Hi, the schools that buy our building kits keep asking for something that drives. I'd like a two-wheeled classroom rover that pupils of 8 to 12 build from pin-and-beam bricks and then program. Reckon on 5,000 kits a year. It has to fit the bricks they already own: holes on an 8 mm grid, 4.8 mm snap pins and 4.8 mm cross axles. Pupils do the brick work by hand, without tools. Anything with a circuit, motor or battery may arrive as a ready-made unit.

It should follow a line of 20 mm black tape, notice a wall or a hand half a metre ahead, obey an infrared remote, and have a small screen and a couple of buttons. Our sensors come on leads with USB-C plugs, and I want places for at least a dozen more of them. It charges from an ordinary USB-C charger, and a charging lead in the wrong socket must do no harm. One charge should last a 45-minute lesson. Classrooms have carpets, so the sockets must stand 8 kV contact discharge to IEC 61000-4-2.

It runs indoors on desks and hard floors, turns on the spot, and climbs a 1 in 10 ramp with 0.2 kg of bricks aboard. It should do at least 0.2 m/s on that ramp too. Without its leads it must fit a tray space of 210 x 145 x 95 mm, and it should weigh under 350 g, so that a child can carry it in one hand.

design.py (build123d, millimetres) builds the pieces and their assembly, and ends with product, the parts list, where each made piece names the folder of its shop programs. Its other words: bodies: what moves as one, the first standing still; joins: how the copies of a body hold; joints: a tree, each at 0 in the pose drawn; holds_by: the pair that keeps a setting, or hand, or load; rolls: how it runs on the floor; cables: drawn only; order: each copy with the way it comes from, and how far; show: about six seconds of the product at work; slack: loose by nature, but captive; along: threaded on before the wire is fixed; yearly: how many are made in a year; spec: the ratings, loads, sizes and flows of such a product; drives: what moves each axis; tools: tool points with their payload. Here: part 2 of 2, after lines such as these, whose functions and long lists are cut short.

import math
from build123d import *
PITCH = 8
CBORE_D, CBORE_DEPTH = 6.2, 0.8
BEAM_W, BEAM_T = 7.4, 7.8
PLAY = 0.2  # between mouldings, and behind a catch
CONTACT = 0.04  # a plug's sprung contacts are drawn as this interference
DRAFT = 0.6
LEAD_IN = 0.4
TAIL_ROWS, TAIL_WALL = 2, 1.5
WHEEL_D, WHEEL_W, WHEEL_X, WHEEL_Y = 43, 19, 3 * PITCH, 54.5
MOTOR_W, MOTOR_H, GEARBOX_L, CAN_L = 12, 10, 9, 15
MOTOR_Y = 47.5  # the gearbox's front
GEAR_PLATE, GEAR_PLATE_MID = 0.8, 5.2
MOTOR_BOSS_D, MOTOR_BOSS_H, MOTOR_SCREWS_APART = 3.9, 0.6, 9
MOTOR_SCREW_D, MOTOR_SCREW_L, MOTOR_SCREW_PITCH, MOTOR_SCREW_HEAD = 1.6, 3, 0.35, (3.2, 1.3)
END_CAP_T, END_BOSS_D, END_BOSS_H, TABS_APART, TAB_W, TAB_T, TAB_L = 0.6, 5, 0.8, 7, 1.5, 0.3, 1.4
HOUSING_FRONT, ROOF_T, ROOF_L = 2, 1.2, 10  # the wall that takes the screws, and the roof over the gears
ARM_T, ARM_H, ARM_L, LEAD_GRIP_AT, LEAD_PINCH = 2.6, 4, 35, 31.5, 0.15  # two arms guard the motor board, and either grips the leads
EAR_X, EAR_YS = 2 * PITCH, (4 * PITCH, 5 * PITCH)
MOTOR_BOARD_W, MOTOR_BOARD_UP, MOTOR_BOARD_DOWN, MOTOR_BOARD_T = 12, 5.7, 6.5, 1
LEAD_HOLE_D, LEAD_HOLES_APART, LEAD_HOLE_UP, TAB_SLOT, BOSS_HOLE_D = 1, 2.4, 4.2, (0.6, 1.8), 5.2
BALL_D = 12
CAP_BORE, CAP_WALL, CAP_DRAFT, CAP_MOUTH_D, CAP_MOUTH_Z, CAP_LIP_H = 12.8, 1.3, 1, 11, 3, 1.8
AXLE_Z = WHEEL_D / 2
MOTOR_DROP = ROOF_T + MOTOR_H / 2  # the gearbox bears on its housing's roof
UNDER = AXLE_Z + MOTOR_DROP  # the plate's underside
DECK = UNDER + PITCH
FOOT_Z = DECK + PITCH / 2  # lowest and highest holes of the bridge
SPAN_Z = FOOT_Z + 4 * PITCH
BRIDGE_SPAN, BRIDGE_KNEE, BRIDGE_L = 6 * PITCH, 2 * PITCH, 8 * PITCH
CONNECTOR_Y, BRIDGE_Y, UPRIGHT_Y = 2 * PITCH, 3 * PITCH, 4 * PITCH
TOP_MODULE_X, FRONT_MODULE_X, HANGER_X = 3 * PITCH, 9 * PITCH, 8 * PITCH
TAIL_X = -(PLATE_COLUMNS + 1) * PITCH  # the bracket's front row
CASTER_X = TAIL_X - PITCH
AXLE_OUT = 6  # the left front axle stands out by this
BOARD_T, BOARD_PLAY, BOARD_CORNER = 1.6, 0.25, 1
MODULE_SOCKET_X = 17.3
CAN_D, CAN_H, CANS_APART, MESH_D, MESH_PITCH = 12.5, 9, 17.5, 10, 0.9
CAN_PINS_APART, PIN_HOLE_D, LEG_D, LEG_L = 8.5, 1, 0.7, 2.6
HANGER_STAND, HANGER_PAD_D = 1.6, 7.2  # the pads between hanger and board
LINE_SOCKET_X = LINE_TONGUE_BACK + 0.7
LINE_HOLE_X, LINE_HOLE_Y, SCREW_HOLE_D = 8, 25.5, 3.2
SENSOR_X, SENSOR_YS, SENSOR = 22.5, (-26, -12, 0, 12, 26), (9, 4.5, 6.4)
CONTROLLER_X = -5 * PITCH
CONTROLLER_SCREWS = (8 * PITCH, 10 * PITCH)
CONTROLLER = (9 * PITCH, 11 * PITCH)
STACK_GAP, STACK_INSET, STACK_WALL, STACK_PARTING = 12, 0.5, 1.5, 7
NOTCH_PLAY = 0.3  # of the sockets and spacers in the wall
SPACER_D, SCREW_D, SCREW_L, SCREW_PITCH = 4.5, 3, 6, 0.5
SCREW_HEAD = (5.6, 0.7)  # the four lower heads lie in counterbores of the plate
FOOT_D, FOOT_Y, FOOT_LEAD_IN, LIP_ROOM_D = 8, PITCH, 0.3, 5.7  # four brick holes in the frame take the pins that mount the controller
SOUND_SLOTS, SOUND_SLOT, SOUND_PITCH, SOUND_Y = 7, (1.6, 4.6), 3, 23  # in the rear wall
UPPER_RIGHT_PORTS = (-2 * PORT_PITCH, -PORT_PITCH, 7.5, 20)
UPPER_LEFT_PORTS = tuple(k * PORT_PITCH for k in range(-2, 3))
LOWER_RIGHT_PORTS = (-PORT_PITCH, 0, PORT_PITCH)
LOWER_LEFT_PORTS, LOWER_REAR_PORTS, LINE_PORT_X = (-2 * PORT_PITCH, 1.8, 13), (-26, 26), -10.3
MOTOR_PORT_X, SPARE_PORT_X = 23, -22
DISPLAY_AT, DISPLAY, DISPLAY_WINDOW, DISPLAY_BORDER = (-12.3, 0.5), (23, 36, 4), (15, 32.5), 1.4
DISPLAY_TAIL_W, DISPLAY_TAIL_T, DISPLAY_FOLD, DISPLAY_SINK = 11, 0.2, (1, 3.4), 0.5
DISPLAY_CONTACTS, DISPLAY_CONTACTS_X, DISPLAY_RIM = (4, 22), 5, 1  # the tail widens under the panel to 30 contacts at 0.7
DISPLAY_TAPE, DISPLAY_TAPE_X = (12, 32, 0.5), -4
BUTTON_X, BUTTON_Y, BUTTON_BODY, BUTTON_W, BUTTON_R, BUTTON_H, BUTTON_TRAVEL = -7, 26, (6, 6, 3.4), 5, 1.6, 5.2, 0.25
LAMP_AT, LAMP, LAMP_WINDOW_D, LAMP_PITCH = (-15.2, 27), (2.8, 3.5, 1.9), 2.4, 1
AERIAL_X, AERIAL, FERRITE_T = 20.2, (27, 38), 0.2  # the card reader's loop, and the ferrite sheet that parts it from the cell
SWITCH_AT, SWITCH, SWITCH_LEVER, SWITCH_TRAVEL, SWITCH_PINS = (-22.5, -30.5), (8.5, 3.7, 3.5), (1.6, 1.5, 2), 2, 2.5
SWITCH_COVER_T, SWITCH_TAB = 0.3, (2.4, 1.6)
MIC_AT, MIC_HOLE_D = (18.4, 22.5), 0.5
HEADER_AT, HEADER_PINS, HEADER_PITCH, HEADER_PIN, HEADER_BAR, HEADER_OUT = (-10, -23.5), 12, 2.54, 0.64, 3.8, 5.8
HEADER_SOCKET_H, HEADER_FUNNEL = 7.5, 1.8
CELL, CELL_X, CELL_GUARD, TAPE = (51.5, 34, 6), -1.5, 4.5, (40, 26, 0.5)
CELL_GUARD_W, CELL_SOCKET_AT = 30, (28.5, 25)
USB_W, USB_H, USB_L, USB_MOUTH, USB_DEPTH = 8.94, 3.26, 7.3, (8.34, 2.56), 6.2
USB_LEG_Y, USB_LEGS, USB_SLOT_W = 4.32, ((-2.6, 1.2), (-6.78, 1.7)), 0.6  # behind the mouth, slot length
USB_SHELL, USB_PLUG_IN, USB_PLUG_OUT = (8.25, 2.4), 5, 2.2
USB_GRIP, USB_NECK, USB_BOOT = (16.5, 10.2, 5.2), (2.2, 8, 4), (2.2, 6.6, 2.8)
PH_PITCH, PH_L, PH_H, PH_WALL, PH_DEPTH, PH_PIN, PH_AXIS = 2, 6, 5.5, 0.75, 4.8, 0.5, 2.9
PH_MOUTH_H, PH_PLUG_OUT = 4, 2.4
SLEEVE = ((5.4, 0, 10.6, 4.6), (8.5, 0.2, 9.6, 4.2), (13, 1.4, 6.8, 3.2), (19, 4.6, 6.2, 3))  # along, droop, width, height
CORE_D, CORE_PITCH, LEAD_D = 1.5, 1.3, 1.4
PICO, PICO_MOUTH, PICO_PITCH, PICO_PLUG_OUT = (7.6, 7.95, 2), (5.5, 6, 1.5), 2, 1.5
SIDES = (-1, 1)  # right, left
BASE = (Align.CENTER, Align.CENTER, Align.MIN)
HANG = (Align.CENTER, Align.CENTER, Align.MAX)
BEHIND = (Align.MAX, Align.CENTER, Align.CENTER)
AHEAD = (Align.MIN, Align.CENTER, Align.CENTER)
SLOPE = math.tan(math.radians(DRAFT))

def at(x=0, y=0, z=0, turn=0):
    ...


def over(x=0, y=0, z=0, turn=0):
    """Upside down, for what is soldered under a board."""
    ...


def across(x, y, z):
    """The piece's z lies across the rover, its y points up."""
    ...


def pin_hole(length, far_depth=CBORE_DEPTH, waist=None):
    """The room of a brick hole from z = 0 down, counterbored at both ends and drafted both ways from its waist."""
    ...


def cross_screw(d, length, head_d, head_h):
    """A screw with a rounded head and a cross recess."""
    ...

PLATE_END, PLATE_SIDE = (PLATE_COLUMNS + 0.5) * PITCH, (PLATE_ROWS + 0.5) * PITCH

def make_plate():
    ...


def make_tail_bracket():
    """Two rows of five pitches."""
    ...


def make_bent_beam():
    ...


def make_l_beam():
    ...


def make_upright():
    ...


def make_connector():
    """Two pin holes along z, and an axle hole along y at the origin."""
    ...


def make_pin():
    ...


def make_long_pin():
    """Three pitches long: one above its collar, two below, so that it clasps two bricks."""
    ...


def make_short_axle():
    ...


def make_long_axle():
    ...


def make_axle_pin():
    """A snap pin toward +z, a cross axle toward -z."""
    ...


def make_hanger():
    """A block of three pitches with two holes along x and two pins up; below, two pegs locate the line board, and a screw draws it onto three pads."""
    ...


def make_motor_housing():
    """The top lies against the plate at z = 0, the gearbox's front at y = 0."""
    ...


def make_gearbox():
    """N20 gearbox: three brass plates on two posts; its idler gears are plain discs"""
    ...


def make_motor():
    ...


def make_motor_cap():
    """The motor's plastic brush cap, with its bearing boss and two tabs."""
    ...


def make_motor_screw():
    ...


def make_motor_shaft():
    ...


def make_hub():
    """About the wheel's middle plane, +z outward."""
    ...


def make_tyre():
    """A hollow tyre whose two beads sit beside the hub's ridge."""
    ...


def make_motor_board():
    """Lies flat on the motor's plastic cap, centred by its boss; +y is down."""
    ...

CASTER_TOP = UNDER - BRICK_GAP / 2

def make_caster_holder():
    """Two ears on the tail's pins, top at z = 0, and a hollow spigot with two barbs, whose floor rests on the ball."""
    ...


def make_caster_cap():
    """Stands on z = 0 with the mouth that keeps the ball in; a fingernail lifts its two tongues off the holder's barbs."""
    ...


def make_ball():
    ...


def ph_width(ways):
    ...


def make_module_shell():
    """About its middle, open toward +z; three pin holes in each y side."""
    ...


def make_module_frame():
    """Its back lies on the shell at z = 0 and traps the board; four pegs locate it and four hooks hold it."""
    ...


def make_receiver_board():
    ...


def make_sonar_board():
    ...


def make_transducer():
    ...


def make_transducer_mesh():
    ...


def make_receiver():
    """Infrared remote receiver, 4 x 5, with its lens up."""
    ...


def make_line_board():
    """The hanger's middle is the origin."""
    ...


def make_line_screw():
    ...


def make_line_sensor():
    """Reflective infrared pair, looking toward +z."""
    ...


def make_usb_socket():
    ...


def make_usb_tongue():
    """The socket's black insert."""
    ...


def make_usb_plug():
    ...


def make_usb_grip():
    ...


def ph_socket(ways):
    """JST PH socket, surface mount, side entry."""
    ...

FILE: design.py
def ph_plug(ways):
    with BuildPart() as plug:
        with Locations((0, 0, PH_AXIS)):
            Box(PH_DEPTH, ph_width(ways) - 2 * PH_WALL + CONTACT, PH_MOUTH_H, align=BEHIND)
            Box(PH_PLUG_OUT, ph_width(ways) - 2 * PH_WALL, PH_MOUTH_H, align=AHEAD)
            with Locations((PH_PLUG_OUT, 0, 0)):
                Box(0.8, ph_width(ways) - 0.6, PH_MOUTH_H + 0.6, align=BEHIND)  # rim to grip
            with Locations((-PH_DEPTH, 0, 0)), GridLocations(0, PH_PITCH, 1, ways):
                Box(PH_DEPTH - 1, PH_PIN - CONTACT, PH_PIN, align=AHEAD, mode=Mode.SUBTRACT)  # its contacts grip the pins
        with Locations((0, 0, PH_AXIS + PH_MOUTH_H / 2)):
            Box(PH_DEPTH - 1.2, (ways - 1) * PH_PITCH - 0.2, 1, align=BEHIND)  # key
    return plug.part


def make_socket_2():
    return ph_socket(2)


def make_socket_4():
    return ph_socket(4)


def make_plug_2():
    return ph_plug(2)


def make_plug_4():
    return ph_plug(4)


def make_cell_socket():
    with BuildPart() as socket:
        with Locations((0, 0, PICO[2] / 2)):
            Box(*PICO, align=BEHIND)
        with Locations((0, 0, PICO[2] - PICO_MOUTH[2] / 2)):
            Box(*PICO_MOUTH, align=BEHIND, mode=Mode.SUBTRACT)
        with Locations((-PICO_MOUTH[0], 0, PICO[2] - PICO_MOUTH[2] / 2)), GridLocations(0, PICO_PITCH, 1, 2):
            Box(3, PH_PIN, PH_PIN, align=AHEAD)
    return socket.part


def make_cell_plug():
    with BuildPart() as plug:
        with Locations((PICO_PLUG_OUT, 0, PICO[2] - PICO_MOUTH[2] / 2)):
            Box(PICO_MOUTH[0] + PICO_PLUG_OUT, PICO_MOUTH[1] + CONTACT, PICO_MOUTH[2], align=BEHIND)
        with Locations((-PICO_MOUTH[0], 0, PICO[2] - PICO_MOUTH[2] / 2)), GridLocations(0, PICO_PITCH, 1, 2):
            Box(3.4, PH_PIN - CONTACT, PH_PIN, align=AHEAD, mode=Mode.SUBTRACT)  # its contacts grip the pins
    return plug.part


def make_sleeved_plug():
    """The module's end of a flat cable: a plug, four short wires and a shrunk sleeve."""
    with BuildPart() as plug:
        for x, droop, width, height in SLEEVE:
            with BuildSketch(Plane.YZ.shift_origin((0, 0, PH_AXIS + droop)).offset(x)):
                RectangleRounded(width, height, 0.45 * height)
        loft()
        add(ph_plug(4))
        with BuildSketch(Plane.YZ.shift_origin((0, 0, PH_AXIS)).offset(PH_PLUG_OUT)), GridLocations(PH_PITCH, 0, 4, 1):
            Circle(CORE_D / 2)
        extrude(amount=SLEEVE[0][0] - PH_PLUG_OUT + 0.5)
    return plug.part


# ---------------------------------------------------------------- controller, about the middle of its boards

HALF_L, HALF_W = CONTROLLER[0] / 2, CONTROLLER[1] / 2
CORNERS = [(i * CONTROLLER_SCREWS[0] / 2, j * CONTROLLER_SCREWS[1] / 2) for i in SIDES for j in SIDES]
FEET = [(i * CONTROLLER_SCREWS[0] / 2, j * FOOT_Y) for i in SIDES for j in SIDES]
# each socket as x, y of its mouth and the way that this faces
UPPER_PORTS = [*((x, -HALF_W, -90) for x in UPPER_RIGHT_PORTS), *((x, HALF_W, 90) for x in UPPER_LEFT_PORTS), (-HALF_L, 0, 180)]
LOWER_PORTS = [*((x, -HALF_W, -90) for x in LOWER_RIGHT_PORTS), *((x, HALF_W, 90) for x in LOWER_LEFT_PORTS), *((-HALF_L, y, 180) for y in LOWER_REAR_PORTS)]
MOTOR_PORTS = [(MOTOR_PORT_X, s * (HALF_W - STACK_INSET), 90 * s) for s in SIDES]
SPARE_PORT = (SPARE_PORT_X, STACK_INSET - HALF_W, -90)
LINE_PORT = (LINE_PORT_X, HALF_W - STACK_INSET, 90)
CELL_PORT = (*CELL_SOCKET_AT, -90)


def controller_board(ports, small_holes=(), notches=()):
    with BuildPart() as board:
        with BuildSketch():
            RectangleRounded(*CONTROLLER, PITCH / 2)
            with Locations(*CORNERS):
                Circle(SCREW_HOLE_D / 2, mode=Mode.SUBTRACT)
            for x, length in USB_LEGS:
                with Locations(*(at(px, py, turn=turn) * Pos(x, s * USB_LEG_Y) for px, py, turn in ports for s in SIDES)):
                    SlotOverall(length, USB_SLOT_W, mode=Mode.SUBTRACT)
            for spot, size in small_holes:
                with Locations(spot):
                    Circle(size / 2, mode=Mode.SUBTRACT)
            for x, y in notches:
                SlotCenterPoint((1.5 * x, y), (x, y), FOOT_D + PLAY, mode=Mode.SUBTRACT)
        extrude(amount=BOARD_T)
    return board.part


def make_upper_board():
    switch = [((SWITCH_AT[0] + k * SWITCH_PINS, SWITCH_AT[1]), PIN_HOLE_D) for k in (-1, 0, 1)]
    return controller_board(UPPER_PORTS, [*switch, (MIC_AT, MIC_HOLE_D)])


def make_lower_board():
    """The frame's four feet stand in its notches, and so locate it."""
    return controller_board(LOWER_PORTS, notches=FEET)


def lip_rooms():
    """Above each foot's brick hole, for the pin's lips."""
    floor = PITCH - CBORE_DEPTH - BOARD_T
    with BuildPart() as rooms:
        with Locations(*((x, y, floor) for x, y in FEET)):
            Cone(LIP_ROOM_D / 2, LIP_ROOM_D / 2 + (STACK_GAP - floor) * SLOPE, STACK_GAP - floor, align=BASE)
    return rooms.part


def foot():
    """A boss from the plate up to the frame's parting, with a lead-in for the lower board."""
    high = BOARD_T + STACK_PARTING
    sole = FOOT_D / 2 - high * SLOPE
    with BuildPart() as boss:
        with BuildSketch(Plane.XZ):
            Polygon((0, 0), (sole - FOOT_LEAD_IN, 0), (sole + FOOT_LEAD_IN * SLOPE, FOOT_LEAD_IN), (FOOT_D / 2, high), (0, high), align=None)
        revolve(axis=Axis.Z)
    return boss.part


def make_controller_frame():
    """The wall between the boards, notched from above and below for their sockets; its feet reach down to the plate."""
    outer = [size - 2 * STACK_INSET for size in CONTROLLER]
    post, seat = PITCH / 2 - STACK_INSET, (SPACER_D + NOTCH_PLAY) / 2
    with BuildSketch() as outline:
        RectangleRounded(*outer, post)
        with Locations(*FEET):
            Circle(FOOT_D / 2)
    with BuildSketch() as room:
        Rectangle(outer[0] - 2 * STACK_WALL, outer[1] - 2 * STACK_WALL)
        with Locations(*CORNERS):
            Circle(post, mode=Mode.SUBTRACT)
        fillet(room.faces().sort_by(SortBy.AREA)[-1].vertices(), 0.8)
    with BuildPart() as frame:
        for rise in (STACK_GAP - STACK_PARTING, -STACK_PARTING):
            extrude(Pos(0, 0, STACK_PARTING) * outline.sketch, amount=rise, taper=DRAFT)
        for rise in (STACK_GAP - STACK_PARTING, -STACK_PARTING):
            extrude(Pos(0, 0, STACK_PARTING) * room.sketch, amount=rise, taper=-DRAFT, mode=Mode.SUBTRACT)
        with Locations(*((x, y, -BOARD_T) for x, y in FEET)):
            add(foot())
            add(over() * pin_hole(PITCH - CBORE_DEPTH, 0), mode=Mode.SUBTRACT)
        add(lip_rooms(), mode=Mode.SUBTRACT)
        with Locations(*((x, y, STACK_PARTING) for x, y in CORNERS)):
            with Locations(at(), over()):
                Cone(seat, seat + 1.5 * STACK_PARTING * SLOPE, STACK_PARTING, align=BASE, mode=Mode.SUBTRACT)
        with Locations(*((x, y, STACK_GAP) for x, y in CORNERS)):
            Cone(seat, seat + LEAD_IN, LEAD_IN, align=HANG, mode=Mode.SUBTRACT)
        notches = [(over(x, y, STACK_GAP, turn), USB_W, USB_H, 1.4) for x, y, turn in UPPER_PORTS]
        notches += [(at(x, y, 0, turn), USB_W, USB_H, 1.4) for x, y, turn in LOWER_PORTS]
        notches += [(at(x, y, 0, turn), ph_width(ways), PH_H, 0.2) for (x, y, turn), ways in zip((*MOTOR_PORTS, SPARE_PORT, LINE_PORT), (2, 2, 2, 4))]
        for place, width, height, corner in notches:
            with BuildSketch(Plane(place * Plane.YZ.location)) as notch:
                Trapezoid(width + 2 * NOTCH_PLAY, height + NOTCH_PLAY, 90 - 2 * DRAFT, align=(Align.CENTER, Align.MIN))
                fillet(notch.vertices().group_by(Axis.Y)[-1], corner)
            extrude(amount=STACK_INSET + STACK_WALL + 1, both=True, mode=Mode.SUBTRACT)
        with BuildSketch(Plane(over(-HALF_L, SOUND_Y, STACK_GAP) * Plane.YZ.location)), GridLocations(SOUND_PITCH, 0, SOUND_SLOTS, 1):
            Trapezoid(*SOUND_SLOT, 90 - 2 * DRAFT, align=(Align.CENTER, Align.MIN))
        extrude(amount=STACK_INSET + STACK_WALL + 1, mode=Mode.SUBTRACT)
    return frame.part


def make_spacer():
    with BuildPart() as spacer:
        Cylinder(SPACER_D / 2, STACK_GAP, align=BASE)
        chamfer(spacer.edges().filter_by(GeomType.CIRCLE), 0.3)
        Hole(SCREW_D / 2)
    return spacer.part


def make_screw():
    return cross_screw(SCREW_D, SCREW_L, *SCREW_HEAD)


def display_window():
    return Location((DISPLAY_BORDER + (DISPLAY_WINDOW[0] - DISPLAY[0]) / 2, 0, DISPLAY[2] - DISPLAY_SINK - 1))


def make_display():
    """1.3 inch OLED in its bezel, whose back is sunk for the tape and the tail."""
    with BuildPart() as bezel:
        Box(*DISPLAY, align=BASE)
        fillet(bezel.edges().filter_by(Axis.Z), 0.6)
        chamfer(bezel.faces().sort_by(Axis.Z)[-1].edges(), 0.25)
        with Locations(display_window()):
            Box(*DISPLAY_WINDOW, DISPLAY[2], align=BASE, mode=Mode.SUBTRACT)
        with BuildSketch():
            Rectangle(DISPLAY[0] - 2 * DISPLAY_RIM, DISPLAY[1] - 2 * DISPLAY_RIM)
            Rectangle(DISPLAY[0], DISPLAY_TAIL_W + 2 * PLAY, align=(Align.MIN, Align.CENTER))
        extrude(amount=DISPLAY_TAPE[2], mode=Mode.SUBTRACT)
    return bezel.part


def make_display_tail():
    """The flex tail folds down the bezel's front and runs back under it to its contacts."""
    front, (out, high) = DISPLAY[0] / 2, DISPLAY_FOLD
    with BuildPart() as tail:
        with BuildSketch(Plane.XZ):
            with Locations((front, high / 2)):
                RectangleRounded(2 * out, high, 0.9 * out)
                RectangleRounded(2 * (out - DISPLAY_TAIL_T), high - 2 * DISPLAY_TAIL_T, 0.9 * out - DISPLAY_TAIL_T, mode=Mode.SUBTRACT)
                Rectangle(2 * out, 2 * high, align=(Align.MAX, Align.CENTER), mode=Mode.SUBTRACT)
            with Locations((front, 0)):
                Rectangle(front - DISPLAY_CONTACTS_X, DISPLAY_TAIL_T, align=(Align.MAX, Align.MIN))
        extrude(amount=DISPLAY_TAIL_W / 2, both=True)
        with Locations((DISPLAY_CONTACTS_X, 0, 0)):
            Box(*DISPLAY_CONTACTS, DISPLAY_TAIL_T, align=BASE)
    return tail.part


def make_display_tape():
    with BuildPart() as tape:
        Box(*DISPLAY_TAPE, align=BASE)
    return tape.part


def make_lamp():
    """Three-colour LED, PLCC-6."""
    with BuildPart() as lamp:
        Box(*LAMP, align=BASE)
        with Locations((0, 0, LAMP[2])):
            Cone(LAMP_WINDOW_D / 2 - 0.3, LAMP_WINDOW_D / 2, 0.4, align=HANG, mode=Mode.SUBTRACT)
        with GridLocations(LAMP_PITCH, LAMP[1], 3, 2):
            Box(0.6, 0.3, LAMP[2] / 2, align=BASE)  # terminals
    return lamp.part


def make_ferrite():
    with BuildPart() as sheet:
        with BuildSketch():
            RectangleRounded(*AERIAL, BOARD_CORNER)
        extrude(amount=-FERRITE_T)
    return sheet.part


def make_display_glass():
    with BuildPart() as glass:
        with Locations(display_window()):
            Box(*DISPLAY_WINDOW, 1, align=BASE)
    return glass.part


def make_button_body():
    with BuildPart() as body:
        with BuildSketch():
            RectangleRounded(*BUTTON_BODY[:2], BUTTON_R)
        extrude(amount=BUTTON_BODY[2])
        with BuildSketch(Plane.XY.offset(BUTTON_BODY[2])):
            RectangleRounded(BUTTON_W + 0.1, BUTTON_W + 0.1, BUTTON_R)
        extrude(amount=-1 - BUTTON_TRAVEL, mode=Mode.SUBTRACT)
        with GridLocations(0, BUTTON_BODY[1], 1, 2):
            Box(1.2, 1.8, 0.3, align=BASE)  # terminals
    return body.part


def make_button():
    with BuildPart() as button:
        with BuildSketch(Plane.XY.offset(BUTTON_BODY[2] - 1)):
            RectangleRounded(BUTTON_W, BUTTON_W, BUTTON_R)
        extrude(amount=BUTTON_H - BUTTON_BODY[2] + 1)
        fillet(button.faces().sort_by(Axis.Z)[-1].edges(), 0.7)
    return button.part


def switch_slot():
    with BuildPart() as slot:
        with Locations((0, 0, SWITCH[2])):
            Box(SWITCH_LEVER[0] + SWITCH_TRAVEL, SWITCH_LEVER[1] + 0.1, 1.5, align=HANG)
    return slot.part


def make_switch_body():
    with BuildPart() as body:
        Box(SWITCH[0] - 2 * SWITCH_COVER_T, SWITCH[1], SWITCH[2] - SWITCH_COVER_T, align=BASE)
        add(switch_slot(), mode=Mode.SUBTRACT)
        with GridLocations(SWITCH_PINS, 0, 3, 1):
            Box(0.6, 0.4, LEG_L, align=HANG)
    return body.part


def make_switch_cover():
    """The switch's steel top, folded down over both ends."""
    with BuildPart() as cover:
        with Locations((0, 0, SWITCH[2])):
            Box(SWITCH[0] - 2 * SWITCH_COVER_T, SWITCH[1], SWITCH_COVER_T, align=HANG)
            with GridLocations(SWITCH[0] - SWITCH_COVER_T, 0, 2, 1):
                Box(SWITCH_COVER_T, *SWITCH_TAB, align=HANG)
        add(switch_slot(), mode=Mode.SUBTRACT)
    return cover.part


def make_switch_lever():
    with BuildPart() as lever:
        with Locations((-SWITCH_TRAVEL / 2, 0, SWITCH[2] - 1.5)):
            Box(*SWITCH_LEVER[:2], SWITCH_LEVER[2] + 1.5, align=BASE)
    return lever.part


def make_header():
    """Pin header 2 x 12, 2.54 pitch, surface mount."""
    with BuildPart() as header:
        Box(HEADER_PINS * HEADER_PITCH, 2 * HEADER_PITCH, HEADER_BAR, align=BASE)
        with GridLocations(HEADER_PITCH, HEADER_PITCH, HEADER_PINS, 2):
            Box(HEADER_PIN, HEADER_PIN, HEADER_BAR + HEADER_OUT, align=BASE)
        with GridLocations(HEADER_PITCH, 0, HEADER_PINS, 1):
            Box(HEADER_PIN, 7.2, HEADER_PIN, align=BASE)  # feet
    return header.part


def make_header_socket():
    with BuildPart() as socket:
        Box(HEADER_PINS * HEADER_PITCH, 2 * HEADER_PITCH, HEADER_SOCKET_H, align=BASE)
        with Locations((0, 0, HEADER_SOCKET_H)), GridLocations(HEADER_PITCH, HEADER_PITCH, HEADER_PINS, 2):
            Box(HEADER_PIN - CONTACT, HEADER_PIN - CONTACT, HEADER_OUT, align=HANG, mode=Mode.SUBTRACT)
        with BuildSketch(Plane.XY.offset(HEADER_SOCKET_H)), GridLocations(HEADER_PITCH, HEADER_PITCH, HEADER_PINS, 2):
            Rectangle(HEADER_FUNNEL, HEADER_FUNNEL)
        extrude(amount=-0.8, taper=40, mode=Mode.SUBTRACT)  # funnels
        with GridLocations(HEADER_PITCH, 0, HEADER_PINS, 1):
            Box(HEADER_PIN, 7.6, 0.25, align=BASE)  # feet
    return socket.part


def make_cell():
    """Pouch cell 603450 with its protection board at +x."""
    with BuildPart() as cell:
        with Locations((-CELL_GUARD / 2, 0, 0)):
            Box(CELL[0] - CELL_GUARD, *CELL[1:], align=BASE)
        fillet(cell.edges().filter_by(Axis.X), 1.8)
        with Locations((CELL[0] / 2, 0, CELL[2] / 2)):
            Box(CELL_GUARD, CELL_GUARD_W, 3.6, align=BEHIND)
    return cell.part


def make_tape():
    with BuildPart() as tape:
        Box(*TAPE, align=BASE)
    return tape.part


# ---------------------------------------------------------------- places

DRIVES = [at(WHEEL_X, turn=90 - 90 * s) for s in SIDES]
MOTORS = [drive * Location((0, MOTOR_Y, AXLE_Z), (-90, 0, 0)) for drive in DRIVES]
WHEELS = [motor * Pos(0, 0, WHEEL_Y - MOTOR_Y) for motor in MOTORS]
MOTOR_BOARDS = [motor * Pos(0, 0, -GEARBOX_L - CAN_L - END_CAP_T - MOTOR_BOARD_T) for motor in MOTORS]
MOTOR_SCREWS = [motor * Pos(s * MOTOR_SCREWS_APART / 2, 0, HOUSING_FRONT - MOTOR_DROP * SLOPE) for motor in MOTORS for s in SIDES]
MODULES = [at(TOP_MODULE_X, 0, SPAN_Z), Plane((FRONT_MODULE_X, 0, FOOT_Z + 2 * PITCH), x_dir=(0, 1, 0), z_dir=(1, 0, 0)).location]
MODULE_BOARDS = [module * Pos(0, 0, BEAM_T / 2) for module in MODULES]
MODULE_SOCKETS = [board * over(MODULE_SOCKET_X) for board in MODULE_BOARDS]
CANS = [MODULE_BOARDS[1] * Pos(s * CANS_APART / 2, 0, BOARD_T) for s in SIDES]
LINE = at(HANGER_X, 0, UNDER - PITCH - HANGER_STAND - BOARD_T)
LINE_SOCKET = LINE * at(LINE_SOCKET_X, 0, BOARD_T, 180)
LOWER = at(CONTROLLER_X, 0, DECK + BOARD_T)  # the faces of the boards inside the controller
UPPER = LOWER * Pos(0, 0, STACK_GAP)
PANEL = UPPER * Pos(0, 0, BOARD_T)
USB_SOCKETS = [*(UPPER * over(x, y, 0, turn) for x, y, turn in UPPER_PORTS), *(LOWER * at(x, y, 0, turn) for x, y, turn in LOWER_PORTS)]
USB_PLUGS = USB_SOCKETS[2:4]
SOCKETS_2 = [LOWER * at(x, y, 0, turn) for x, y, turn in (*MOTOR_PORTS, SPARE_PORT)]
CELL_SOCKET = LOWER * at(*CELL_PORT[:2], 0, CELL_PORT[2])
SOCKETS_4 = [LOWER * at(*LINE_PORT[:2], 0, LINE_PORT[2]), LINE_SOCKET, *MODULE_SOCKETS]
BUTTONS = [PANEL * at(BUTTON_X, s * BUTTON_Y) for s in SIDES]

# each pin with the two copies that it joins
UP, DOWN, FORE, AFT = [0, 0, 1], [0, 0, -1], [1, 0, 0], [-1, 0, 0]
PINS = [
    *((at(WHEEL_X + i * EAR_X, s * y, UNDER), "Plate-1", f"Motor housing-{n}") for n, s in enumerate(SIDES, 1) for i in SIDES for y in EAR_YS),
    *((at(k * PITCH, s * CONNECTOR_Y, DECK), "Plate-1", f"Connector-{n}") for n, s in enumerate(SIDES, 1) for k in (1, 2)),
    *((at(BRIDGE_L - k * PITCH, s * CONNECTOR_Y, DECK), "Plate-1", f"Connector-{n}") for n, s in enumerate(SIDES, 3) for k in (1, 2)),
    *((across(0, s * (BRIDGE_Y + PITCH / 2), FOOT_Z + k * PITCH), f"Upright-{n}", f"L beam-{n}") for n, s in enumerate(SIDES, 1) for k in (1, 3)),
    *((across(TOP_MODULE_X + i * PITCH, s * (BRIDGE_Y - PITCH / 2), SPAN_Z), "Module shell-1", f"Bent beam-{n}") for n, s in enumerate(SIDES, 1) for i in SIDES),
    *((at(FRONT_MODULE_X, s * PITCH, DECK), "Plate-1", "Module shell-2") for s in SIDES),
    *((Location((-PLATE_END, s * TAIL_ROWS * PITCH, UNDER + PITCH / 2), (0, 90, 0)), "Plate-1", "Tail bracket-1") for s in SIDES),
    *((at(CONTROLLER_X + x, y, DECK), "Plate-1", "Controller frame-1") for x, y in FEET),
]

if __name__ == "__main__":
    pin, usb_socket, usb_tongue = make_pin(), make_usb_socket(), make_usb_tongue()
    bent_beam, l_beam, upright, connector = make_bent_beam(), make_l_beam(), make_upright(), make_connector()
    axle_pin, long_axle, long_pin = make_axle_pin(), make_long_axle(), make_long_pin()
    housing, gearbox, motor, shaft, motor_board = make_motor_housing(), make_gearbox(), make_motor(), make_motor_shaft(), make_motor_board()
    hub, tyre, shell, frame = make_hub(), make_tyre(), make_module_shell(), make_module_frame()
    transducer, mesh, line_sensor = make_transducer(), make_transducer_mesh(), make_line_sensor()
    socket_2, socket_4, plug_2, plug_4, sleeved_plug = make_socket_2(), make_socket_4(), make_plug_2(), make_plug_4(), make_sleeved_plug()
    usb_plug, usb_grip, button_body, button = make_usb_plug(), make_usb_grip(), make_button_body(), make_button()
    spacer, screw, motor_cap, motor_screw = make_spacer(), make_screw(), make_motor_cap(), make_motor_screw()
    assembly = Compound(children=[
        at(0, 0, UNDER + PITCH / 2) * make_plate(),  # Plate-1
        *[place * pin for place, _, _ in PINS],  # Pin
        *[at(0, s * CONNECTOR_Y, FOOT_Z) * connector for s in SIDES],  # Connector
        *[at(BRIDGE_L, s * CONNECTOR_Y, FOOT_Z, 180) * connector for s in SIDES],  # Connector
        *[across(0, s * BRIDGE_Y, SPAN_Z) * bent_beam for s in SIDES],  # Bent beam
        *[across(0, s * BRIDGE_Y, FOOT_Z) * l_beam for s in SIDES],  # L beam
        *[across(0, s * UPRIGHT_Y, FOOT_Z) * upright for s in SIDES],  # Upright
        *[Location((0, s * (BRIDGE_Y + PITCH / 2), SPAN_Z), (-90 * s, 0, 0)) * axle_pin for s in SIDES],  # Axle pin
        *[across(0, s * BRIDGE_Y, FOOT_Z) * long_axle for s in SIDES],  # Grey axle
        across(BRIDGE_L, PITCH / 2 - BRIDGE_Y, FOOT_Z) * make_short_axle(),  # Short axle-1
        across(BRIDGE_L, CONNECTOR_Y + AXLE_OUT, FOOT_Z) * long_axle,  # Red axle-1
        at(TAIL_X, 0, UNDER + PITCH / 2) * make_tail_bracket(),  # Tail bracket-1
        *[at(CASTER_X, s * PITCH, DECK) * long_pin for s in SIDES],  # Long pin
        at(CASTER_X, 0, CASTER_TOP) * make_caster_holder(),  # Caster holder-1

        at(CASTER_X, 0, CAP_MOUTH_Z) * make_caster_cap(),  # Caster cap-1
        at(CASTER_X, 0, BALL_D / 2) * make_ball(),  # Ball-1
        *[drive * Pos(0, MOTOR_Y, UNDER) * housing for drive in DRIVES],  # Motor housing
        *[place * gearbox for place in MOTORS],  # Gearbox
        *[place * motor for place in MOTORS],  # Motor
        *[place * motor_cap for place in MOTORS],  # Motor cap
        *[place * shaft for place in MOTORS],  # Motor shaft
        *[place * motor_screw for place in MOTOR_SCREWS],  # Motor screw
        *[place * motor_board for place in MOTOR_BOARDS],  # Motor board
        *[place * hub for place in WHEELS],  # Hub
        *[place * tyre for place in WHEELS],  # Tyre
        *[place * shell for place in MODULES],  # Module shell
        *[place * frame for place in MODULE_BOARDS],  # Module frame
        MODULE_BOARDS[0] * make_receiver_board(),  # Receiver board-1
        MODULE_BOARDS[0] * Pos(0, 0, BOARD_T) * make_receiver(),  # Receiver-1
        MODULE_BOARDS[1] * make_sonar_board(),  # Sonar board-1
        *[place * transducer for place in CANS],  # Transducer
        *[place * mesh for place in CANS],  # Transducer mesh
        at(HANGER_X, 0, UNDER - PITCH / 2) * make_hanger(),  # Hanger-1
        LINE * make_line_board(),  # Line board-1
        *[LINE * over(SENSOR_X, y) * line_sensor for y in SENSOR_YS],  # Line sensor
        LINE * over() * make_line_screw(),  # Line screw-1
        LOWER * Pos(0, 0, -BOARD_T) * make_lower_board(),  # Lower board-1
        UPPER * make_upper_board(),  # Upper board-1
        LOWER * make_controller_frame(),  # Controller frame-1
        *[LOWER * at(x, y) * spacer for x, y in CORNERS],  # Spacer
        *[PANEL * at(x, y) * screw for x, y in CORNERS],  # Screw
        *[LOWER * over(x, y, -BOARD_T) * screw for x, y in CORNERS],  # Screw
        LOWER * at(*HEADER_AT) * make_header(),  # Header-1
        UPPER * over(*HEADER_AT) * make_header_socket(),  # Header socket-1
        LOWER * at(CELL_X - CELL_GUARD / 2) * make_tape(),  # Foam tape-1
        LOWER * at(CELL_X, 0, TAPE[2]) * make_cell(),  # Cell-1
        PANEL * at(*DISPLAY_AT) * make_display(),  # Display-1
        PANEL * at(*DISPLAY_AT) * make_display_glass(),  # Display glass-1
        PANEL * at(*DISPLAY_AT) * make_display_tail(),  # Display tail-1
        PANEL * at(*DISPLAY_AT) * Pos(DISPLAY_TAPE_X, 0, 0) * make_display_tape(),  # Display tape-1
        PANEL * at(*LAMP_AT) * make_lamp(),  # Lamp-1
        UPPER * at(AERIAL_X) * make_ferrite(),  # Ferrite sheet-1
        *[place * button_body for place in BUTTONS],  # Button body
        *[place * button for place in BUTTONS],  # Button
        PANEL * at(*SWITCH_AT) * make_switch_body(),  # Power switch-1
        PANEL * at(*SWITCH_AT) * make_switch_cover(),  # Switch cover-1
        PANEL * at(*SWITCH_AT) * make_switch_lever(),  # Switch lever-1
        *[place * usb_socket for place in USB_SOCKETS],  # USB socket
        *[place * usb_tongue for place in USB_SOCKETS],  # USB socket insert
        *[place * usb_plug for place in USB_PLUGS],  # USB plug
        *[place * usb_grip for place in USB_PLUGS],  # USB plug grip
        *[place * socket_2 for place in SOCKETS_2],  # Two-way socket
        *[place * plug_2 for place in SOCKETS_2[:2]],  # Two-way plug
        CELL_SOCKET * make_cell_socket(),  # Cell socket-1
        CELL_SOCKET * make_cell_plug(),  # Cell plug-1
        *[place * socket_4 for place in SOCKETS_4],  # Four-way socket
        *[place * plug_4 for place in SOCKETS_4[:2]],  # Four-way plug
        *[place * sleeved_plug for place in MODULE_SOCKETS],  # Sleeved plug
    ])


def copies(piece, first, last=None):
    """Names of the copies 1 to first, or first to last."""
    return [f"{piece}-{n}" for n in (range(first, last + 1) if last else range(1, first + 1))]


def point(place, x=0, y=0, z=0):
    return (place * Pos(x, y, z)).position


def way(place, x=0, y=0, z=0):
    return [round(v, 6) for v in point(place, x, y, z) - place.position]


def made(folder, material, finish, **more):
    return {"folder": folder, "material": material, "finish": finish, **more}


def bought(name, material, finish, grams, **more):
    return {"bought": name, "material": material, "finish": finish, "grams": grams, **more}


def put(names, source, travel):
    return {"put": [names] if isinstance(names, str) else names, "from": source, "travel": travel}


def cores(route, count, pitch, d, finishes):
    """Cores side by side along a route of (point, direction across the cores)."""
    spots = [Vector(p) for p, _ in route]
    steps = [(b - a).normalized() for a, b in zip(spots, spots[1:])]
    ahead = [steps[0], steps[0], *((a + b).normalized() for a, b in zip(steps[1:-1], steps[2:-1])), steps[-1], steps[-1]]
    sideways = [(Vector(w) - t * Vector(w).dot(t)).normalized() for (_, w), t in zip(route, ahead)]
    return [{"d": d, "finish": finishes[k % len(finishes)],
             "through": [["frame", [round(v, 2) for v in p + w * pitch * (k - (count - 1) / 2)], [round(v, 3) for v in t]] for p, t, w in zip(spots, ahead, sideways)]}
            for k in range(count)]


def leaving(place, x, z, sign=1, rise=0):
    """The first two points of a route out of a plug."""
    side = way(place, 0, sign, 0)
    return [(point(place, x, 0, z), side), (point(place, x + 1.5, 0, z + 1.5 * rise), side)]


def from_usb(place):
    return leaving(place, USB_PLUG_OUT + USB_GRIP[0] + USB_NECK[0] + USB_BOOT[0], USB_H / 2)


def from_plug(place, sign=1):
    return leaving(place, PH_PLUG_OUT, PH_AXIS, sign)


def to_sleeve(place, sign):
    return leaving(place, SLEEVE[-1][0], PH_AXIS + SLEEVE[-1][1], sign, 0.9)[::-1]


def to_motor(place, s):
    """Forward through the slots of the housing's rear arm, and round to the board's lead holes; s is the motor's side."""
    y, z = s * (MOTOR_Y - LEAD_GRIP_AT), AXLE_Z + LEAD_HOLE_UP
    grip = [((WHEEL_X - MOTOR_W / 2 - x, y, z), (0, -1, 0)) for x in (2 * ARM_T, -0.5)]
    return [*grip, *((point(place, 0, -LEAD_HOLE_UP, out), way(place, x=1)) for out in (-1, 0))]


LEFT, RIGHT = [0, 1, 0], [0, -1, 0]
SONAR_ROUTE = [*from_usb(USB_PLUGS[0]), ((-32, -77.5, 50), (-1, 0, 1)), ((-22, -89.5, 51.5), (-0.2, 0, 1)), ((-10, -95.5, 55), UP), ((6, -92.5, 60.5), UP), ((14, -79.5, 64.5), UP),
               ((12.5, -66.5, 65), UP), ((4, -51, 63.5), UP), ((-5.5, -38, 62), UP), ((-6.5, -24, 61.5), UP), ((-3, -9, 60), UP), ((7, 6, 57), UP), ((21, 20, 53), UP),
               ((35, 30, 51), UP), ((48, 36, 51), UP), ((60.5, 39.5, 53.5), UP), *to_sleeve(MODULE_SOCKETS[1], -1)]
RECEIVER_ROUTE = [*from_usb(USB_PLUGS[1]), ((-18.5, -74, 52), (-1, 0, 0)), ((-11, -82, 58.5), (-1, -0.8, 0.3)), ((-3, -87.5, 57.5), (-0.4, -1, 0.8)), ((8.5, -89.5, 53.5), (0, -0.4, 1)),
                  ((17.5, -86.5, 49.5), UP), ((25.5, -80.5, 48), UP), ((31, -68, 48), UP),
                  ((27, -56, 48.5), UP), ((17, -49, 48.5), UP), ((6, -46, 50), UP), ((-2.5, -41.5, 54), UP), ((-6.5, -33, 55), UP), ((-6.5, -23, 55), UP), ((-2, -16.5, 54), UP),
                  ((7, -13, 52), UP), ((22, -7, 49.5), (0, 0.4, 1)), ((40, -1, 47.5), (0, 1, 0.7)), ((55, 0, 48.5), (0, 1, 0.1)), ((63, 0, 54), LEFT), ((64.5, 0, 61.5), LEFT),
                  *to_sleeve(MODULE_SOCKETS[0], -1)]
LEFT_MOTOR_ROUTE = [*from_plug(SOCKETS_2[0]), ((-18, -55, 39), FORE), ((-18, -61.5, 34), FORE), ((-14, -60, 27.5), FORE), ((-7, -52, 24.5), FORE), ((-2, -40, 23), FORE),
                    ((-2, -20, 22.5), FORE), ((-1, 2, 22.5), FORE), ((4, 13, 24.5), (1, -1, 0)), *to_motor(MOTOR_BOARDS[1], 1)]
RIGHT_MOTOR_ROUTE = [*from_plug(SOCKETS_2[1]), ((-17.5, 60, 39.5), AFT), ((-16, 69, 37), AFT), ((-12, 73, 27), AFT), ((-8, 69, 16), AFT), ((-4, 58, 9), AFT),
                     ((-1, 45, 7.5), AFT), ((2, 28, 11), AFT), ((3, 10, 15.5), AFT), ((3.5, -5, 20), AFT), ((6, -13, 24), (-1, -1, 0)), *to_motor(MOTOR_BOARDS[0], -1)]
LINE_ROUTE = [*from_plug(SOCKETS_4[0], -1), ((-50, 51.5, 35), FORE), ((-50, 50.5, 29), FORE), ((-50, 43, 26), FORE), ((-45, 26, 26), (1, 0.6, 0)), ((-32, 11, 26), (1, 2, 0)),
              ((-12, 4, 26), LEFT), ((14, 1, 26), LEFT), ((31, 0, 24), LEFT), *from_plug(LINE_SOCKET, -1)[::-1]]
# The first core of each pair is red. Seen into the cell socket's mouth it lies on the left, on contact 1, which is plus
CELL_ROUTE = [*leaving(LOWER * at(CELL_X + (CELL[0] - CELL_GUARD) / 2, CELL_GUARD_W / 2, turn=90), 0, TAPE[2] + CELL[2] / 2, -1), (point(LOWER, 25.2, 19.2, 2.6), FORE),
              *leaving(CELL_SOCKET, PICO_PLUG_OUT, PICO[2] - PICO_MOUTH[2] / 2)[::-1]]

GEARMOTOR = "micro metal gear motor N20, 100:1 spur gearbox, 6 V, 120 rpm, 0.36 A at stall"
USB_SOCKET, USB_CABLE = "USB-C receptacle, 16 contacts, 5 V 3 A", "USB-C plug moulded on a flat four-core cable, 1 A"
TRANSDUCER, OLED = "ultrasonic transducer 12.5 mm, 40 kHz", "OLED panel 1.3 inch in a bezel, 128 x 64, SSD1306, tail of 30 contacts at 0.7 mm, 3.3 V"
TACT, SLIDE = "tactile switch 6 x 6 x 5.2, surface mount, 1.6 N", "slide switch SPDT, 8.5 x 3.7, 2 mm travel, 0.5 A"
ACETAL = "acetal (POM)"
YELLOW, BLUE, GREY, WHITE, BLACK = "#f2cb05 plastic", "#14508f plastic", "#9d9c9e plastic", "#efe9e2 plastic", "#17171a plastic"
RED, MASK_WHITE, RED_AND_BLACK = "#e0301a plastic", "#ecedf0 plastic", ["#d01c24 plastic", BLACK]


def usb_steps(first, ports, side):
    return [put([f"USB socket-{n}", f"USB socket insert-{n}"], side, 8) for n in range(first, first + len(ports))]


def module_steps(n, board, parts):
    """A module, from its board with the parts on its face."""
    face, out = way(MODULES[n - 1], z=1), way(MODULES[n - 1], x=1)
    return [{"group": f"sensor board {n}", "steps": [{"put": [board]}, put(f"Four-way socket-{n + 2}", [-v for v in face], 8), *(put(p, face, 10) for p in parts)]},
            {"group": f"module {n}", "steps": [{"put": [f"Module shell-{n}"]}, put(f"@sensor board {n}", face, 12), put(f"Module frame-{n}", face, 16),
                                               put(f"Sleeved plug-{n}", out, 12)]}]


def drive_steps(n, s):
    """A gearmotor in its housing, and its wheel."""
    return [{"group": f"gearmotor {n}", "steps": [{"put": [f"Gearbox-{n}", f"Motor-{n}", f"Motor cap-{n}", f"Motor shaft-{n}"]}, put(f"Motor board-{n}", [0, -s, 0], 6)]},
            {"group": f"drive {n}", "steps": [{"put": [f"Motor housing-{n}"]}, put(f"@gearmotor {n}", [0, -s, 0], 48), put(copies("Motor screw", 2 * n - 1, 2 * n), [0, s, 0], 12)]},
            {"group": f"wheel {n}", "steps": [{"put": [f"Hub-{n}"]}, put(f"Tyre-{n}", [0, -s, 0], 22)]}]


def post_steps(n, s):
    """An upright pinned to its L beam."""
    return {"group": f"post {n}", "steps": [{"put": [f"Upright-{n}"]}, put(copies("Pin", 15 + 2 * n, 16 + 2 * n), [0, -s, 0], 12), put(f"L beam-{n}", [0, -s, 0], 12)]}


product = {
    "name": "Brick-built two-wheel classroom rover",
    "yearly": 5000,
    "pieces": {
        "Plate": made("plate", "ABS", YELLOW),
        "Pin": made("pin", ACETAL, BLACK),
        "Connector": made("connector", "ABS", "#a5141a plastic"),
        "Bent beam": made("bent_beam", "ABS", BLUE),
        "L beam": made("l_beam", "ABS", BLUE),
        "Upright": made("upright", "ABS", GREY),
        "Axle pin": made("axle_pin", ACETAL, "#cdb783 plastic"),
        "Grey axle": made("long_axle", ACETAL, GREY),
        "Red axle": made("long_axle", ACETAL, RED),
        "Short axle": made("short_axle", ACETAL, RED),
        "Tail bracket": made("tail_bracket", "ABS", GREY),
        "Long pin": made("long_pin", ACETAL, GREY),
        "Caster holder": made("caster_holder", ACETAL, GREY),
        "Caster cap": made("caster_cap", ACETAL, GREY),
        "Ball": {"bought": "BALL 12"},
        "Motor housing": made("motor_housing", "PC", "#5fa585 plastic"),
        "Gearbox": bought(GEARMOTOR, "brass", "brass", 3, threads=[
            {"male": False, "d": MOTOR_SCREW_D, "pitch": MOTOR_SCREW_PITCH, "from": [s * MOTOR_SCREWS_APART / 2, 0, 0], "to": [s * MOTOR_SCREWS_APART / 2, 0, -GEAR_PLATE]} for s in SIDES]),
        "Motor": bought(GEARMOTOR, "steel", "zinc steel", 5.7),
        "Motor cap": bought(GEARMOTOR, "PA6, brass", BLACK, 0.3),
        "Motor shaft": bought(GEARMOTOR, "steel", "steel", 0.8),
        "Motor screw": {"bought": "ISO7045 M1.6x3", "finish": "nickel"},  # with a locking patch
        "Motor board": made("motor_board", "FR4", BLACK),
        "Hub": made("hub", "ABS", WHITE),
        "Tyre": made("tyre", "rubber NR", "black rubber"),
        "Module shell": made("module_shell", "ABS", WHITE),
        "Module frame": made("module_frame", "ABS", "#fa6a0a plastic"),
        "Receiver board": made("receiver_board", "FR4", MASK_WHITE),
        "Receiver": bought("infrared remote receiver IRM-H638T, 38 kHz, 3.3 V", "epoxy", BLACK, 0.1),
        "Sonar board": made("sonar_board", "FR4", MASK_WHITE),
        "Transducer": bought(TRANSDUCER, "aluminium", "aluminium", 0.9),
        "Transducer mesh": bought(TRANSDUCER, "steel", "blackened steel", 0.2),
        "Hanger": made("hanger", ACETAL, "#77716f plastic"),
        "Line board": made("line_board", "FR4", BLACK),
        "Line sensor": bought("reflective infrared sensor ITR9909, 20 mA", "epoxy", BLACK, 0.3),
        "Line screw": {"bought": "TAPPING 2.9x9.5", "finish": "nickel"},
        "Lower board": made("lower_board", "FR4", BLACK),
        "Upper board": made("upper_board", "FR4", BLACK),
        "Controller frame": made("controller_frame", "ABS", BLACK),
        "Spacer": bought("round knurled spacer M3 x 12, female-female, brass", "brass", "brass", 0.9,
                         threads=[{"male": False, "d": SCREW_D, "pitch": SCREW_PITCH, "from": [0, 0, 0], "to": [0, 0, STACK_GAP]}]),
        "Screw": bought("wafer-head screw M3 x 6, head 5.6 x 0.7, cross recess, with a locking patch", "steel", "nickel", 0.4,
                        threads=[{"male": True, "d": SCREW_D, "pitch": SCREW_PITCH, "from": [0, 0, 0], "to": [0, 0, -SCREW_L]}]),
        "Header": bought("pin header 2x12, 2.54 mm pitch, surface mount, 3 A", "brass, PA6", BLACK, 1.3),
        "Header socket": bought("pin socket 2x12, 2.54 mm pitch, surface mount, 3 A", "phosphor bronze, PBT", BLACK, 1.3),
        "Foam tape": bought("double-sided foam tape 0.5 mm", "foam", WHITE, 0.1),
        "Cell": bought("lithium polymer pouch cell 603450, 3.7 V, 1100 mAh, 3.3 A discharge, with protection board", "foil pouch, lithium polymer", "silver foil", 21),
        "Display": bought(OLED, "PC", BLACK, 2),
        "Display glass": bought(OLED, "glass", "#1c2736 paint", 2),
        "Display tail": bought(OLED, "polyimide, copper", "#3a2410 plastic", 0.05),
        "Display tape": bought("double-sided foam tape 0.5 mm, 12 x 32", "foam", BLACK, 0.04),
        "Lamp": bought("RGB LED 3528, PLCC-6, 20 mA a colour", "PA6, brass", WHITE, 0.03),
        "Ferrite sheet": bought("self-adhesive ferrite sheet for 13.56 MHz, 27 x 38 x 0.2", "ferrite", BLACK, 0.7),
        "Button body": bought(TACT, "PA6", BLACK, 0.2),
        "Button": bought(TACT, "POM", "#38383c plastic", 0.08),
        "Power switch": bought(SLIDE, "PA6, brass", BLACK, 0.16),
        "Switch cover": bought(SLIDE, "steel", "nickel", 0.08),
        "Switch lever": bought(SLIDE, "POM", BLACK, 0.04),
        "USB socket": bought(USB_SOCKET, "stainless steel 304", "nickel", 0.5),
        "USB socket insert": bought(USB_SOCKET, "PBT, brass", BLACK, 0.1),
        # USB plug, grip, flat cable and sleeved plug are sold as one lead; its two ends are listed apart
        "USB plug": bought(USB_CABLE, "stainless steel 304", "nickel", 0.4),
        "USB plug grip": bought(USB_CABLE, "PVC", WHITE, 1.3),
        "Two-way socket": bought("JST PH socket S2B-PH-SM4-TB, 2 ways, 2 A", "PA6, brass", WHITE, 0.3),
        "Two-way plug": bought("JST PH plug PHR-2 on two leads, 2 A", "PA6, brass", WHITE, 0.15),
        "Cell socket": bought("Molex Pico-Lock 2.0 socket 205338-0002, 2 ways, 6.5 A", "PA6, brass", BLACK, 0.2),
        "Cell plug": bought("Molex Pico-Lock 2.0 plug on the cell's two leads of AWG 22, red on contact 1, 5 A", "PA6, brass", BLACK, 0.1),
        "Four-way socket": bought("JST PH socket S4B-PH-SM4-TB, 4 ways, 2 A", "PA6, brass", WHITE, 0.5),
        "Four-way plug": bought("JST PH plug PHR-4 on a four-core cable, 2 A", "PA6, brass", WHITE, 0.3),
        "Sleeved plug": bought("JST PH plug PHR-4 with a shrunk sleeve, on a flat four-core cable, 1 A", "PA6, brass", WHITE, 0.7),
    },
    "bodies": {
        "frame": ["Plate-1"],
        "right wheel": ["Motor shaft-1", "Hub-1", "Tyre-1"],
        "left wheel": ["Motor shaft-2", "Hub-2", "Tyre-2"],
        "ball": ["Ball-1"],
        "button A": ["Button-1"],
        "button B": ["Button-2"],
        "lever": ["Switch lever-1"],
    },
    "joins": [
        *([f"Pin-{n}", brick, "snap"] for n, (_, *bricks) in enumerate(PINS, 1) for brick in bricks),
        *(join for n in (1, 2) for join in (
            [f"Axle pin-{n}", f"Upright-{n}", "snap"], [f"Axle pin-{n}", f"Bent beam-{n}", "press"],
            [f"Grey axle-{n}", f"L beam-{n}", "press"], [f"Grey axle-{n}", f"Connector-{n}", "press"],
            [f"Long pin-{n}", "Caster holder-1", "snap"], [f"Module frame-{n}", f"Module shell-{n}", "snap"],
            [f"Hub-{n}", f"Motor shaft-{n}", "press"], [f"Motor board-{n}", f"Motor cap-{n}", "solder"],
            [f"Tyre-{n}", f"Hub-{n}", "press"],  # stretched by 4 % onto its seat
            [f"Transducer-{n}", "Sonar board-1", "solder"], [f"Button body-{n}", "Upper board-1", "solder"])),
        *([name, f"{brick}-{n + k}", "press"] for n, name in enumerate(("Short axle-1", "Red axle-1"), 1) for brick, k in (("Bent beam", 0), ("Connector", 2))),
        ["Caster cap-1", "Caster holder-1", "snap"], ["Hanger-1", "Plate-1", "snap"],
        # The lips only spring through the tail bracket, which is then clasped between a collar and the caster holder
        *([name, "Tail bracket-1", "snap"] for name in copies("Long pin", 2)),
        *([name, "Line board-1", "solder"] for name in (*copies("Line sensor", 5), "Four-way socket-2")),
        ["Receiver-1", "Receiver board-1", "solder"], ["Four-way socket-3", "Receiver board-1", "solder"], ["Four-way socket-4", "Sonar board-1", "solder"],
        *([name, "Upper board-1", "solder"] for name in (*copies("USB socket", 10), "Header socket-1", "Power switch-1", "Lamp-1", "Display tail-1")),
        ["Display tape-1", "Upper board-1", "glue"], ["Display-1", "Display tape-1", "glue"], ["Display glass-1", "Display-1", "glue"],
        ["Ferrite sheet-1", "Upper board-1", "glue"],
        *([name, "Lower board-1", "solder"] for name in (*copies("USB socket", 11, 18), "Header-1", *copies("Two-way socket", 3), "Cell socket-1", "Four-way socket-1")),
        # Plugs hold by sprung contacts and detents, and pull out by hand
        *([f"Two-way plug-{n}", f"Two-way socket-{n}", "press"] for n in (1, 2)), ["Cell plug-1", "Cell socket-1", "press"], ["Header-1", "Header socket-1", "press"],
        *(join for n in (1, 2) for join in (
            [f"USB plug-{n}", f"USB socket insert-{n + 2}", "press"], [f"Four-way plug-{n}", f"Four-way socket-{n}", "press"],
            [f"Sleeved plug-{n}", f"Four-way socket-{n + 2}", "press"])),
        ["Foam tape-1", "Lower board-1", "glue"], ["Cell-1", "Foam tape-1", "glue"],
    ],
    "joints": [
        *({"name": name, "type": "hinge", "on": "frame", "moves": name, "at": [WHEEL_X, s * WHEEL_Y, AXLE_Z], "axis": LEFT} for name, s in zip(("right wheel", "left wheel"), SIDES)),
        {"name": "caster", "type": "ball", "on": "frame", "moves": "ball", "at": [CASTER_X, 0, BALL_D / 2], "axis": LEFT, "slack": True},
        *({"name": name, "type": "slide", "on": "frame", "moves": name, "at": point(place, z=BUTTON_H), "axis": DOWN, "range": [0, BUTTON_TRAVEL]}
          for name, place in zip(("button A", "button B"), BUTTONS)),  # the dome inside each switch pushes it back
        {"name": "power", "type": "slide", "on": "frame", "moves": "lever", "at": point(PANEL, *SWITCH_AT, SWITCH[2]), "axis": FORE, "range": [0, SWITCH_TRAVEL],
         "holds_by": ["Power switch-1", "Switch lever-1"]},
    ],
    "drives": [{"joint": name, "by": [f"Gearbox-{n}", f"Motor shaft-{n}"], "rated": 0.025, "peak": 0.085, "speed": 720}
               for n, name in enumerate(("right wheel", "left wheel"), 1)],
    "rolls": {"along": FORE, "wheels": [["right wheel", "Tyre-1"], ["left wheel", "Tyre-2"]]},  # the ball rolls too, and unequal wheel speeds steer
    "tools": [{"on": "Plate-1", "at": [WHEEL_X, 0, DECK], "payload_kg": 0.2}],
    # Rails:
    #   VBUS   5 V, 0.5 A, from the rear USB-C socket through the header to the charger; its thermistor lies beside the cell, and two lamps show charging and full
    #   VBAT   3.7 V from the protected cell, behind a 3 A resettable fuse: 2.9 A with both motors stalled and every load on, at the lowest voltage
    #   VSYS   1.1 A at most, from VBUS while a lead is in, else from VBAT; so the charge ends while the rover is on
    #   VMOT   1.8 A at stall, from VBAT. The slide switch works the transistors of VSYS and VMOT: off, it cuts the controller and both drives
    #   +6V    6.3 V, 0.72 A at stall, from the step-up converter, which stops while VMOT is under 2.93 V; a suppressor holds it under 10 V when the rover is pushed
    #   +3V3   0.75 A, from a buck-boost converter that holds it down to 2.4 V on VSYS
    #   VPORT  3.3 V, from +3V3 through a switch that limits it to 0.3 A; a diode at each USB-C port lets nothing in from a charging lead
    # Every data line of the controller's sockets passes a TVS array at its socket, ahead of its series resistor.
    # The DRV8833's bridges (1.5 A each) limit each motor to 0.39 A, also when it is reversed at speed.
    # Left motor: bridge A, red and black leads from the right front socket. Right motor: bridge B, leads from the left front socket.
    # Sonar: the upper flat cable from the third right port. Infrared receiver: the lower flat cable from the fourth.
    # Line board: a four-core cable from the left rear socket, on the two-wire bus. There are no brakes or encoders.
    # Each flat cable is drawn as its four cores side by side, without their common sheath
    "cables": [
        *cores(SONAR_ROUTE, 4, CORE_PITCH, CORE_D, [WHITE]),
        *cores(RECEIVER_ROUTE, 4, CORE_PITCH, CORE_D, [WHITE]),
        *cores(LINE_ROUTE, 4, CORE_PITCH, CORE_D, [WHITE]),
        *(core for route in (LEFT_MOTOR_ROUTE, RIGHT_MOTOR_ROUTE) for core in cores(route, 2, LEAD_HOLES_APART, LEAD_D, RED_AND_BLACK)),
        *cores(CELL_ROUTE, 2, PICO_PITCH, LEAD_D, RED_AND_BLACK),
    ],
    "order": [
        {"group": "upper board", "steps": [{"put": ["Upper board-1"]}, *usb_steps(1, UPPER_PORTS, DOWN), put("Header socket-1", DOWN, 8), put("Lamp-1", UP, 8),
                                           *(put([f"Button body-{n}", f"Button-{n}"], UP, 8) for n in (1, 2)), put(["Power switch-1", "Switch cover-1", "Switch lever-1"], UP, 8),
                                           put("Display tape-1", UP, 8), put(["Display-1", "Display glass-1", "Display tail-1"], UP, 8), put("Ferrite sheet-1", DOWN, 10),
                                           put(copies("Screw", 4), UP, 10), put(copies("Spacer", 4), DOWN, 8)]},
        {"group": "lower board", "steps": [{"put": ["Lower board-1"]}, *usb_steps(11, LOWER_PORTS, UP), put(["Header-1", *copies("Two-way socket", 3), "Four-way socket-1"], UP, 10),
                                           put("Cell socket-1", UP, 10), put("Foam tape-1", UP, 12), put("Cell-1", UP, 12), put("Cell plug-1", RIGHT, 7)]},
        {"group": "controller", "steps": [{"put": ["@lower board"]}, put("Controller frame-1", UP, 16), put("@upper board", UP, 20), put(copies("Screw", 5, 8), DOWN, 10)]},
        *module_steps(1, "Receiver board-1", ["Receiver-1"]),
        *module_steps(2, "Sonar board-1", [[f"Transducer-{n}", f"Transducer mesh-{n}"] for n in (1, 2)]),
        *(step for n, s in enumerate(SIDES, 1) for step in (*drive_steps(n, s), post_steps(n, s))),
        {"group": "bridge", "steps": [{"put": ["@module 1"]}, *(step for n, s in enumerate(SIDES, 1) for step in (
            put(copies("Pin", 19 + 2 * n, 20 + 2 * n), [0, s, 0], 12), put(f"Bent beam-{n}", [0, s, 0], 12), put(f"Axle pin-{n}", [0, s, 0], 12), put(f"@post {n}", [0, s, 0], 20)))]},
        {"group": "line follower", "steps": [{"put": ["Line board-1"]}, put(copies("Line sensor", 5), DOWN, 8), put("Four-way socket-2", UP, 8), put("Hanger-1", UP, 12),
                                             put("Line screw-1", DOWN, 14), put("Four-way plug-2", AFT, 8)]},
        {"group": "caster", "steps": [{"put": ["Caster cap-1"]}, put("Ball-1", UP, 20), put("Caster holder-1", UP, 12)]},
        {"group": "tail", "steps": [{"put": ["Tail bracket-1"]}, put(copies("Long pin", 2), UP, 20), put("@caster", DOWN, 12)]},
        {"put": ["Plate-1"]},
        put(copies("Pin", 8), DOWN, 12), put("@drive 1", DOWN, 12), put("@drive 2", DOWN, 12),
        put(copies("Pin", 27, 28), AFT, 12), put("@tail", AFT, 12), put("@line follower", DOWN, 12),
        put([*copies("Pin", 9, 16), *copies("Pin", 25, 26), *copies("Pin", 29, 32)], UP, 12), put(copies("Connector", 4), UP, 12),
        put("@controller", UP, 20), put("@bridge", UP, 20),
        put(["Grey axle-1", "Short axle-1"], RIGHT, 28), put(["Grey axle-2", "Red axle-1"], LEFT, 28), put("@module 2", UP, 45),
        put("@wheel 1", RIGHT, 16), put("@wheel 2", LEFT, 16),
        put("Two-way plug-1", RIGHT, 8), put(["Two-way plug-2", "Four-way plug-1"], LEFT, 8),
        *(put([f"USB plug-{n}", f"USB plug grip-{n}"], RIGHT, 8) for n in (1, 2)),
    ],
    "show": [
        {"move": {"power": SWITCH_TRAVEL}, "seconds": 0.4}, {"move": {"button A": BUTTON_TRAVEL}, "seconds": 0.2}, {"move": {"button A": 0}, "seconds": 0.2},
        {"move": {"roll": 300}, "seconds": 2.2}, {"move": {"roll": 180}, "seconds": 1.2}, {"move": {"roll": 400}, "seconds": 1.8},
    ],
    "spec": {"grams": 305, "volts": 3.7, "size": [188, 128, 82]},
}
